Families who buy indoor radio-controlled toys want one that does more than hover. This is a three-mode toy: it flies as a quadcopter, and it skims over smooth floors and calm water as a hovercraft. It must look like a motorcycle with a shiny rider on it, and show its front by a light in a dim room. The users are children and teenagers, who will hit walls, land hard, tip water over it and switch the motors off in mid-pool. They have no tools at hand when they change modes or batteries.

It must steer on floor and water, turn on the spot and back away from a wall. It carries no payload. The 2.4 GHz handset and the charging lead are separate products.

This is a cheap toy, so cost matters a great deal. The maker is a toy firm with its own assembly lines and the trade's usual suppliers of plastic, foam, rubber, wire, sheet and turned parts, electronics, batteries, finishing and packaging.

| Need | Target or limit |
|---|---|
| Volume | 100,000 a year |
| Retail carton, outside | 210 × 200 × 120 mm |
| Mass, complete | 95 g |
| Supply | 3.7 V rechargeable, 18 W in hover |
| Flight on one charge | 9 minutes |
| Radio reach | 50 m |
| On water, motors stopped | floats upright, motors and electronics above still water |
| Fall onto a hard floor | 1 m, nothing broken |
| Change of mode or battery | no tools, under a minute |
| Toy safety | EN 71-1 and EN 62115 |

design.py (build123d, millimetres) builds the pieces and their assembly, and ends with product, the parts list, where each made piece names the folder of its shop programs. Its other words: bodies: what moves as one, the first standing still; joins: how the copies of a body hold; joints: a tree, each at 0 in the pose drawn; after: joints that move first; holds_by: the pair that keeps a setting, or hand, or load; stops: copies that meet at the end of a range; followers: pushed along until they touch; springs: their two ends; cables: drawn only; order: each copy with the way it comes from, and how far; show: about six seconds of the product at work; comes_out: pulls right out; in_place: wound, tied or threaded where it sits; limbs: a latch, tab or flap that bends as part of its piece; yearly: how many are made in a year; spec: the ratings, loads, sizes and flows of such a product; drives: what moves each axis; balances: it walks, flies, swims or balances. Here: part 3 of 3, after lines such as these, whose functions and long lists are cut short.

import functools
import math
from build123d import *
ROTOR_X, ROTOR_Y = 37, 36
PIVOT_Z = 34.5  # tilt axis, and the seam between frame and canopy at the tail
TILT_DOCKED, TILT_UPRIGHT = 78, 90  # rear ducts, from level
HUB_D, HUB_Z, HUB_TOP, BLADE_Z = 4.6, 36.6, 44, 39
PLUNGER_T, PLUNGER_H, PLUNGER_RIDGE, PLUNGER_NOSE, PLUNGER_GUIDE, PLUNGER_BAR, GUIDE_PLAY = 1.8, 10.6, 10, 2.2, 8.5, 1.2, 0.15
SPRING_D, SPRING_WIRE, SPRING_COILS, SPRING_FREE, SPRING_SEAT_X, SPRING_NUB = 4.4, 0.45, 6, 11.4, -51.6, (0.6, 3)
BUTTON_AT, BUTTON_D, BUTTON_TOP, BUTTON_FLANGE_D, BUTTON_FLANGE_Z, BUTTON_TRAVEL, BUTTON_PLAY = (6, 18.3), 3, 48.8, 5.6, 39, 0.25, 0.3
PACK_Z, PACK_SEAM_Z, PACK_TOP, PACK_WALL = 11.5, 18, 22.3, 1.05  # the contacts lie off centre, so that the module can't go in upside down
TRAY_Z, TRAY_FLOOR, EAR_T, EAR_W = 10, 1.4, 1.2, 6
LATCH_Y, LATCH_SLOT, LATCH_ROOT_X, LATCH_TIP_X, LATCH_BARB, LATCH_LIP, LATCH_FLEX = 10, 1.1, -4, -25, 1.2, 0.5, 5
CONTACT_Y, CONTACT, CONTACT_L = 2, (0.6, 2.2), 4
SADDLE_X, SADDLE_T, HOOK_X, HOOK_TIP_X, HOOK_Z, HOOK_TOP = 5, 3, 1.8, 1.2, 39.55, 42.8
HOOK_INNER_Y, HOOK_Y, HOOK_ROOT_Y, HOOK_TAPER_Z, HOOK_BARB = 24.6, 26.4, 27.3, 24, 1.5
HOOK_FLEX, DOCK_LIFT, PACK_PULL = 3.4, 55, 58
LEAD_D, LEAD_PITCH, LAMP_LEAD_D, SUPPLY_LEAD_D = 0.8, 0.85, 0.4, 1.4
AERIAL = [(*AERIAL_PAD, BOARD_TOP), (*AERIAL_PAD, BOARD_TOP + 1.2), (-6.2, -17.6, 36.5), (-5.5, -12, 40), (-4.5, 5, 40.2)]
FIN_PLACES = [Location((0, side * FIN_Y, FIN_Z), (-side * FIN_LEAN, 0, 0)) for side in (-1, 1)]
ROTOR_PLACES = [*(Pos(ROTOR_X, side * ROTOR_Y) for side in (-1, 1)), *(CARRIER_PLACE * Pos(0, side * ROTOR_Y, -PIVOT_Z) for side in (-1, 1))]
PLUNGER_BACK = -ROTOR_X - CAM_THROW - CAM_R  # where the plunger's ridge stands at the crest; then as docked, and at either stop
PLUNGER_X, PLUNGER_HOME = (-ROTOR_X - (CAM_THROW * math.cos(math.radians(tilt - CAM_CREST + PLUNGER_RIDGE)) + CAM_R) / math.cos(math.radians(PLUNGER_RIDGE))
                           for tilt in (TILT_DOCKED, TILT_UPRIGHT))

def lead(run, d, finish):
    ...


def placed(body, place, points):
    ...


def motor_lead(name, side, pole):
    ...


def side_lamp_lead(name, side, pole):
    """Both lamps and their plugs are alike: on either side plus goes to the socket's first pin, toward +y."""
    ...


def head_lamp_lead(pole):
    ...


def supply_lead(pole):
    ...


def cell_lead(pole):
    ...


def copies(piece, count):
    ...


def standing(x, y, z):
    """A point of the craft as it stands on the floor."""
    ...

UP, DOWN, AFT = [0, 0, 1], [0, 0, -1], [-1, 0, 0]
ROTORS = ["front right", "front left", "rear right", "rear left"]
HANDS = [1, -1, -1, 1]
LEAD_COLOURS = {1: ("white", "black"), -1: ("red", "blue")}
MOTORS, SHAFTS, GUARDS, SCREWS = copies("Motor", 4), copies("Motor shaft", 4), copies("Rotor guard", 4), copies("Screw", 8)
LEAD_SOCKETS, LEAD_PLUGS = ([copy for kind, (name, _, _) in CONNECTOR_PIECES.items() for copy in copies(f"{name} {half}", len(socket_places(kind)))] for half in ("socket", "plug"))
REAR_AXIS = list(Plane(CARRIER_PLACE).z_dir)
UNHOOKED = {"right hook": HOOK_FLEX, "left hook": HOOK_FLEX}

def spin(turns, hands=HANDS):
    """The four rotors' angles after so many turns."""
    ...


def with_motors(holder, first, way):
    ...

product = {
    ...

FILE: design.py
    "joints": [
        {"name": "dock", "type": "slide", "on": "hull", "moves": "body", "at": standing(0, 0, TRAY_Z), "axis": UP, "range": [0, DOCK_LIFT],
         "comes_out": True, "after": UNHOOKED, "holds_by": "hand"},  # while lifted; at home the hooks' barbs hold it
        # The quadcopter docks with its ducts level. Swung up in the hull, they snap against a step short of upright.
        {"name": "tilt", "type": "hinge", "on": "body", "moves": "rear ducts", "at": standing(-ROTOR_X, 0, PIVOT_Z), "axis": [0, 1, 0],
         "range": [-TILT_DOCKED, TILT_UPRIGHT - TILT_DOCKED], "after": {**UNHOOKED, "dock": DOCK_LIFT}, "holds_by": ["Tilt plunger-1", "Tilt carrier-1"]},
        *({"name": f"{name} rotor", "type": "hinge", "on": "rear ducts" if name.startswith("rear") else "body", "moves": f"{name} propeller",
           "at": standing(*(place * Pos(0, 0, BLADE_Z)).position), "axis": list(Plane(place).z_dir)} for name, place in zip(ROTORS, ROTOR_PLACES)),
        {"name": "plunger", "type": "slide", "on": "body", "moves": "plunger", "at": standing(PLUNGER_X, 0, PIVOT_Z), "axis": [1, 0, 0],
         "range": [PLUNGER_BACK - PLUNGER_X - 0.05, PLUNGER_HOME - PLUNGER_X + 0.05]},
        # The switch's key stays down while the button lifts in its play
        {"name": "power", "type": "slide", "on": "body", "moves": "button", "at": standing(*BUTTON_AT, BUTTON_FLANGE_Z), "axis": DOWN, "range": [-BUTTON_PLAY, BUTTON_TRAVEL],
         "holds_by": ["Switch key-1", "Switch-1"]},
        {"name": "battery", "type": "slide", "on": "body", "moves": "battery", "at": standing(0, 0, PACK_SEAM_Z), "axis": AFT, "range": [0, PACK_PULL], "comes_out": True,
         "after": {**UNHOOKED, "dock": DOCK_LIFT, "tilt": -TILT_DOCKED, "battery latch": LATCH_FLEX}},
    ],
    "limbs": [
        *({"name": name, "of": "Dock saddle-1", "box": [[-SADDLE_X - 1, min(side * 23, side * 29), TRAY_Z + 1], [SADDLE_X + 1, max(side * 23, side * 29), HOOK_TOP + 1]],
           "at": standing(0, side * (HOOK_INNER_Y + HOOK_ROOT_Y) / 2, TRAY_Z + 1), "axis": [side, 0, 0], "range": [0, HOOK_FLEX]} for name, side in zip(UNHOOKED, (-1, 1))),
        {"name": "battery latch", "of": "Battery tray-1", "box": [[LATCH_TIP_X - 1, -LATCH_Y - 0.5, TRAY_Z - 1], [LATCH_ROOT_X, LATCH_Y + 0.5, TRAY_Z + 3]],
         "at": standing(LATCH_ROOT_X, 0, TRAY_Z + TRAY_FLOOR / 2), "axis": [0, -1, 0], "range": [0, LATCH_FLEX]},
    ],
    "stops": [
        {"joint": "dock", "at": 0, "between": ["Battery tray-1", "Dock saddle-1"]},
        {"joint": "tilt", "at": -TILT_DOCKED, "between": ["Tilt carrier-1", "Canopy-1"]},
        {"joint": "tilt", "at": TILT_UPRIGHT - TILT_DOCKED, "between": ["Tilt carrier-1", "Frame-1"]},
        {"joint": "power", "at": -BUTTON_PLAY, "between": ["Power button-1", "Canopy-1"]},
        {"joint": "power", "at": BUTTON_TRAVEL, "between": ["Switch key-1", "Switch-1"]},
        {"joint": "battery", "at": 0, "between": ["Battery base-1", "Battery plug-1"]},
    ],
    "followers": [{"joint": "plunger", "between": ["Tilt plunger-1", "Tilt carrier-1"], "toward": 1}],
    "springs": [{"copy": "Tilt spring-1", "from": ["body", standing(SPRING_SEAT_X, 0, PIVOT_Z)], "to": ["plunger", standing(PLUNGER_X - PLUNGER_NOSE, 0, PIVOT_Z)]}],
    # Direct drive: 1.6 mN m at 33,000 rpm and 2.5 A; 2.4 mN m at the board's limit of 3.5 A.
    "drives": [{"joint": f"{name} rotor", "by": [can, shaft], "rated": 0.0016, "peak": 0.0024, "speed": 33000 * 6} for name, can, shaft in zip(ROTORS, MOTORS, SHAFTS)],
    # Rails. VBAT: the cell (17 A), 3.7 V, 5.1 A in hover, 10 A at full throttle and 14 A at the limit, through its protection, the blades (20 A),
    #        two 1.4 mm leads and the supply socket J1 (15 A).
    #        +3V0: regulator U5 on VBAT, 3 V, 60 mA, for controller U1, radio U2, inertial sensor U3 and barometer U4.
    # Motors: 2.5 A each, 7 A at stall, on sockets of 9 A. Each returns through a shunt, R40 to R43, which U1 reads in every pulse:
    #        it holds the current to 3.5 A, and cuts a blocked motor off after 0.2 s.
    # Front motors: transistors Q1 and Q2 (15 A) with flywheel diodes, sockets J2 and J3, leads under the inboard spokes.
    # Rear motors, both ways: bridges Q4 to Q7 and Q8 to Q11 (15 A), whose gate drivers Q12 to Q15 keep a high side off while its own low side is on;
    #        sockets J4 and J5, leads in grooves of the axle with a loop in the tail.
    # Lamps, 10 mA each: transistor Q3, sockets J6 to J8. The aerial is a quarter-wave wire on J9.
    # Stop: the power button SW1 and the handset's stop key make U1 switch off Q1, Q2 and both bridges. There are no brakes or encoders.
    "cables": [
        *(lead(motor_lead(name, side, pole), LEAD_D, LEAD_COLOURS[hand][pole < 0]) for name, side, hand in zip(ROTORS, (-1, 1, -1, 1), HANDS) for pole in (1, -1)),
        *(lead(side_lamp_lead(name, side, pole), LAMP_LEAD_D, colour) for name, side in (("right lamp", -1), ("left lamp", 1)) for pole, colour in ((1, "red"), (-1, "black"))),
        *(lead(run(pole), d, colour) for run, d in ((head_lamp_lead, LAMP_LEAD_D), (supply_lead, SUPPLY_LEAD_D), (cell_lead, SUPPLY_LEAD_D))
          for pole, colour in ((1, "red"), (-1, "black"))),
        lead(placed("body", Pos(0, 0), AERIAL), LEAD_D, "white"),
    ],
    "order": [
        {"put": ["Hull-1"]},
        {"put": ["Dock saddle-1"], "from": UP, "travel": 40},
        *({"put": [copy], "from": list(Plane(place).z_dir), "travel": 20} for copy, place in zip(copies("Fin", 2), FIN_PLACES)),
        {"group": "quadcopter", "steps": [
            *with_motors("Frame-1", 0, UP),
            {"put": [*copies("Side lamp", 2), "Battery plug-1"], "from": DOWN, "travel": 20},
            {"put": ["Contact gasket-1"], "from": AFT, "travel": 8},
            {"put": ["Head lamp-1"], "from": UP, "travel": 15},
            {"put": copies("Board washer", 2), "from": UP, "travel": 20},
            {"group": "board", "steps": [{"put": ["Flight board-1"]}, {"put": [*LEAD_SOCKETS, "Barometer cap-1"], "from": UP, "travel": 6},
                                         {"put": ["Switch-1", "Switch key-1"], "from": UP, "travel": 6}]},
            {"put": ["@board"], "from": UP, "travel": 20},
            {"put": SCREWS[:2], "from": UP, "travel": 25},
            # The spring is squeezed into the plunger's window, over its nubs
            {"group": "catch", "steps": [{"put": ["Tilt plunger-1"]}, {"put": ["Tilt spring-1"], "path": [[-SPRING_NUB[0] - 0.05, 0, 0], [0, 6, 0]]}]},
            {"put": ["@catch"], "from": UP, "travel": 20},
            {"group": "rear ducts", "steps": with_motors("Tilt carrier-1", 2, REAR_AXIS)},
            {"put": ["@rear ducts"], "from": UP, "travel": 45},
            {"put": LEAD_PLUGS, "from": UP, "travel": 20},
            {"put": [*copies("Front seal", 2), *copies("Rear seal", 2)], "in_place": "poured"},
            {"group": "canopy", "steps": [
                {"put": ["Canopy-1"]},
                {"put": ["Nose lens-1", "Cockpit-1"], "from": UP, "travel": 25},
                {"put": ["Handlebar-1"], "from": UP, "travel": 15},
                {"put": [*SCREWS[2:4], "Button ring-1"], "from": DOWN, "travel": 30},
                {"put": ["Power button-1"], "from": DOWN, "travel": 30}]},  # its ring holds it while the body is closed
            {"put": ["@canopy"], "from": UP, "travel": 50},
            {"put": SCREWS[4:6], "from": DOWN, "travel": 35},
            {"group": "battery", "steps": [{"put": ["Battery base-1"]}, *({"put": [copy], "from": UP, "travel": 12} for copy in ("Battery socket-1", "Cell-1", "Battery lid-1"))]},
            {"put": ["@battery"], "path": [[-CONTACT_L - 0.3, 0, 0], [0, 0, -25]]},
            {"put": ["Battery tray-1"], "from": DOWN, "travel": 25},
            {"put": SCREWS[6:], "from": DOWN, "travel": 25},
            {"group": "rider", "steps": [{"put": ["Rider left-1"]}, {"put": ["Rider right-1"], "from": [0, -1, 0], "travel": 10}]},
            {"put": ["@rider"], "from": UP, "travel": 30}]},
        {"put": ["@quadcopter"], "from": UP, "travel": DOCK_LIFT},
    ],
    "show": [
        {"move": spin(4), "light": True, "seconds": 1.5, "steady": True},
        {"move": {"tilt": -TILT_DOCKED}, "seconds": 0.7},
        {"move": UNHOOKED, "seconds": 0.2},
        {"move": {"dock": DOCK_LIFT, **spin(7)}, "seconds": 1},
        {"move": spin(11), "seconds": 1.2, "steady": True},
        {"move": {"dock": 0, **spin(13)}, "seconds": 0.8},
        {"move": {"right hook": 0, "left hook": 0}, "seconds": 0.2},
        {"move": {"tilt": 0}, "seconds": 0.7},
    ],
    "spec": {"size": [180, 180, None], "grams": 95, "volts": 3.7, "watts": 18, "run_hours": 0.15},
}
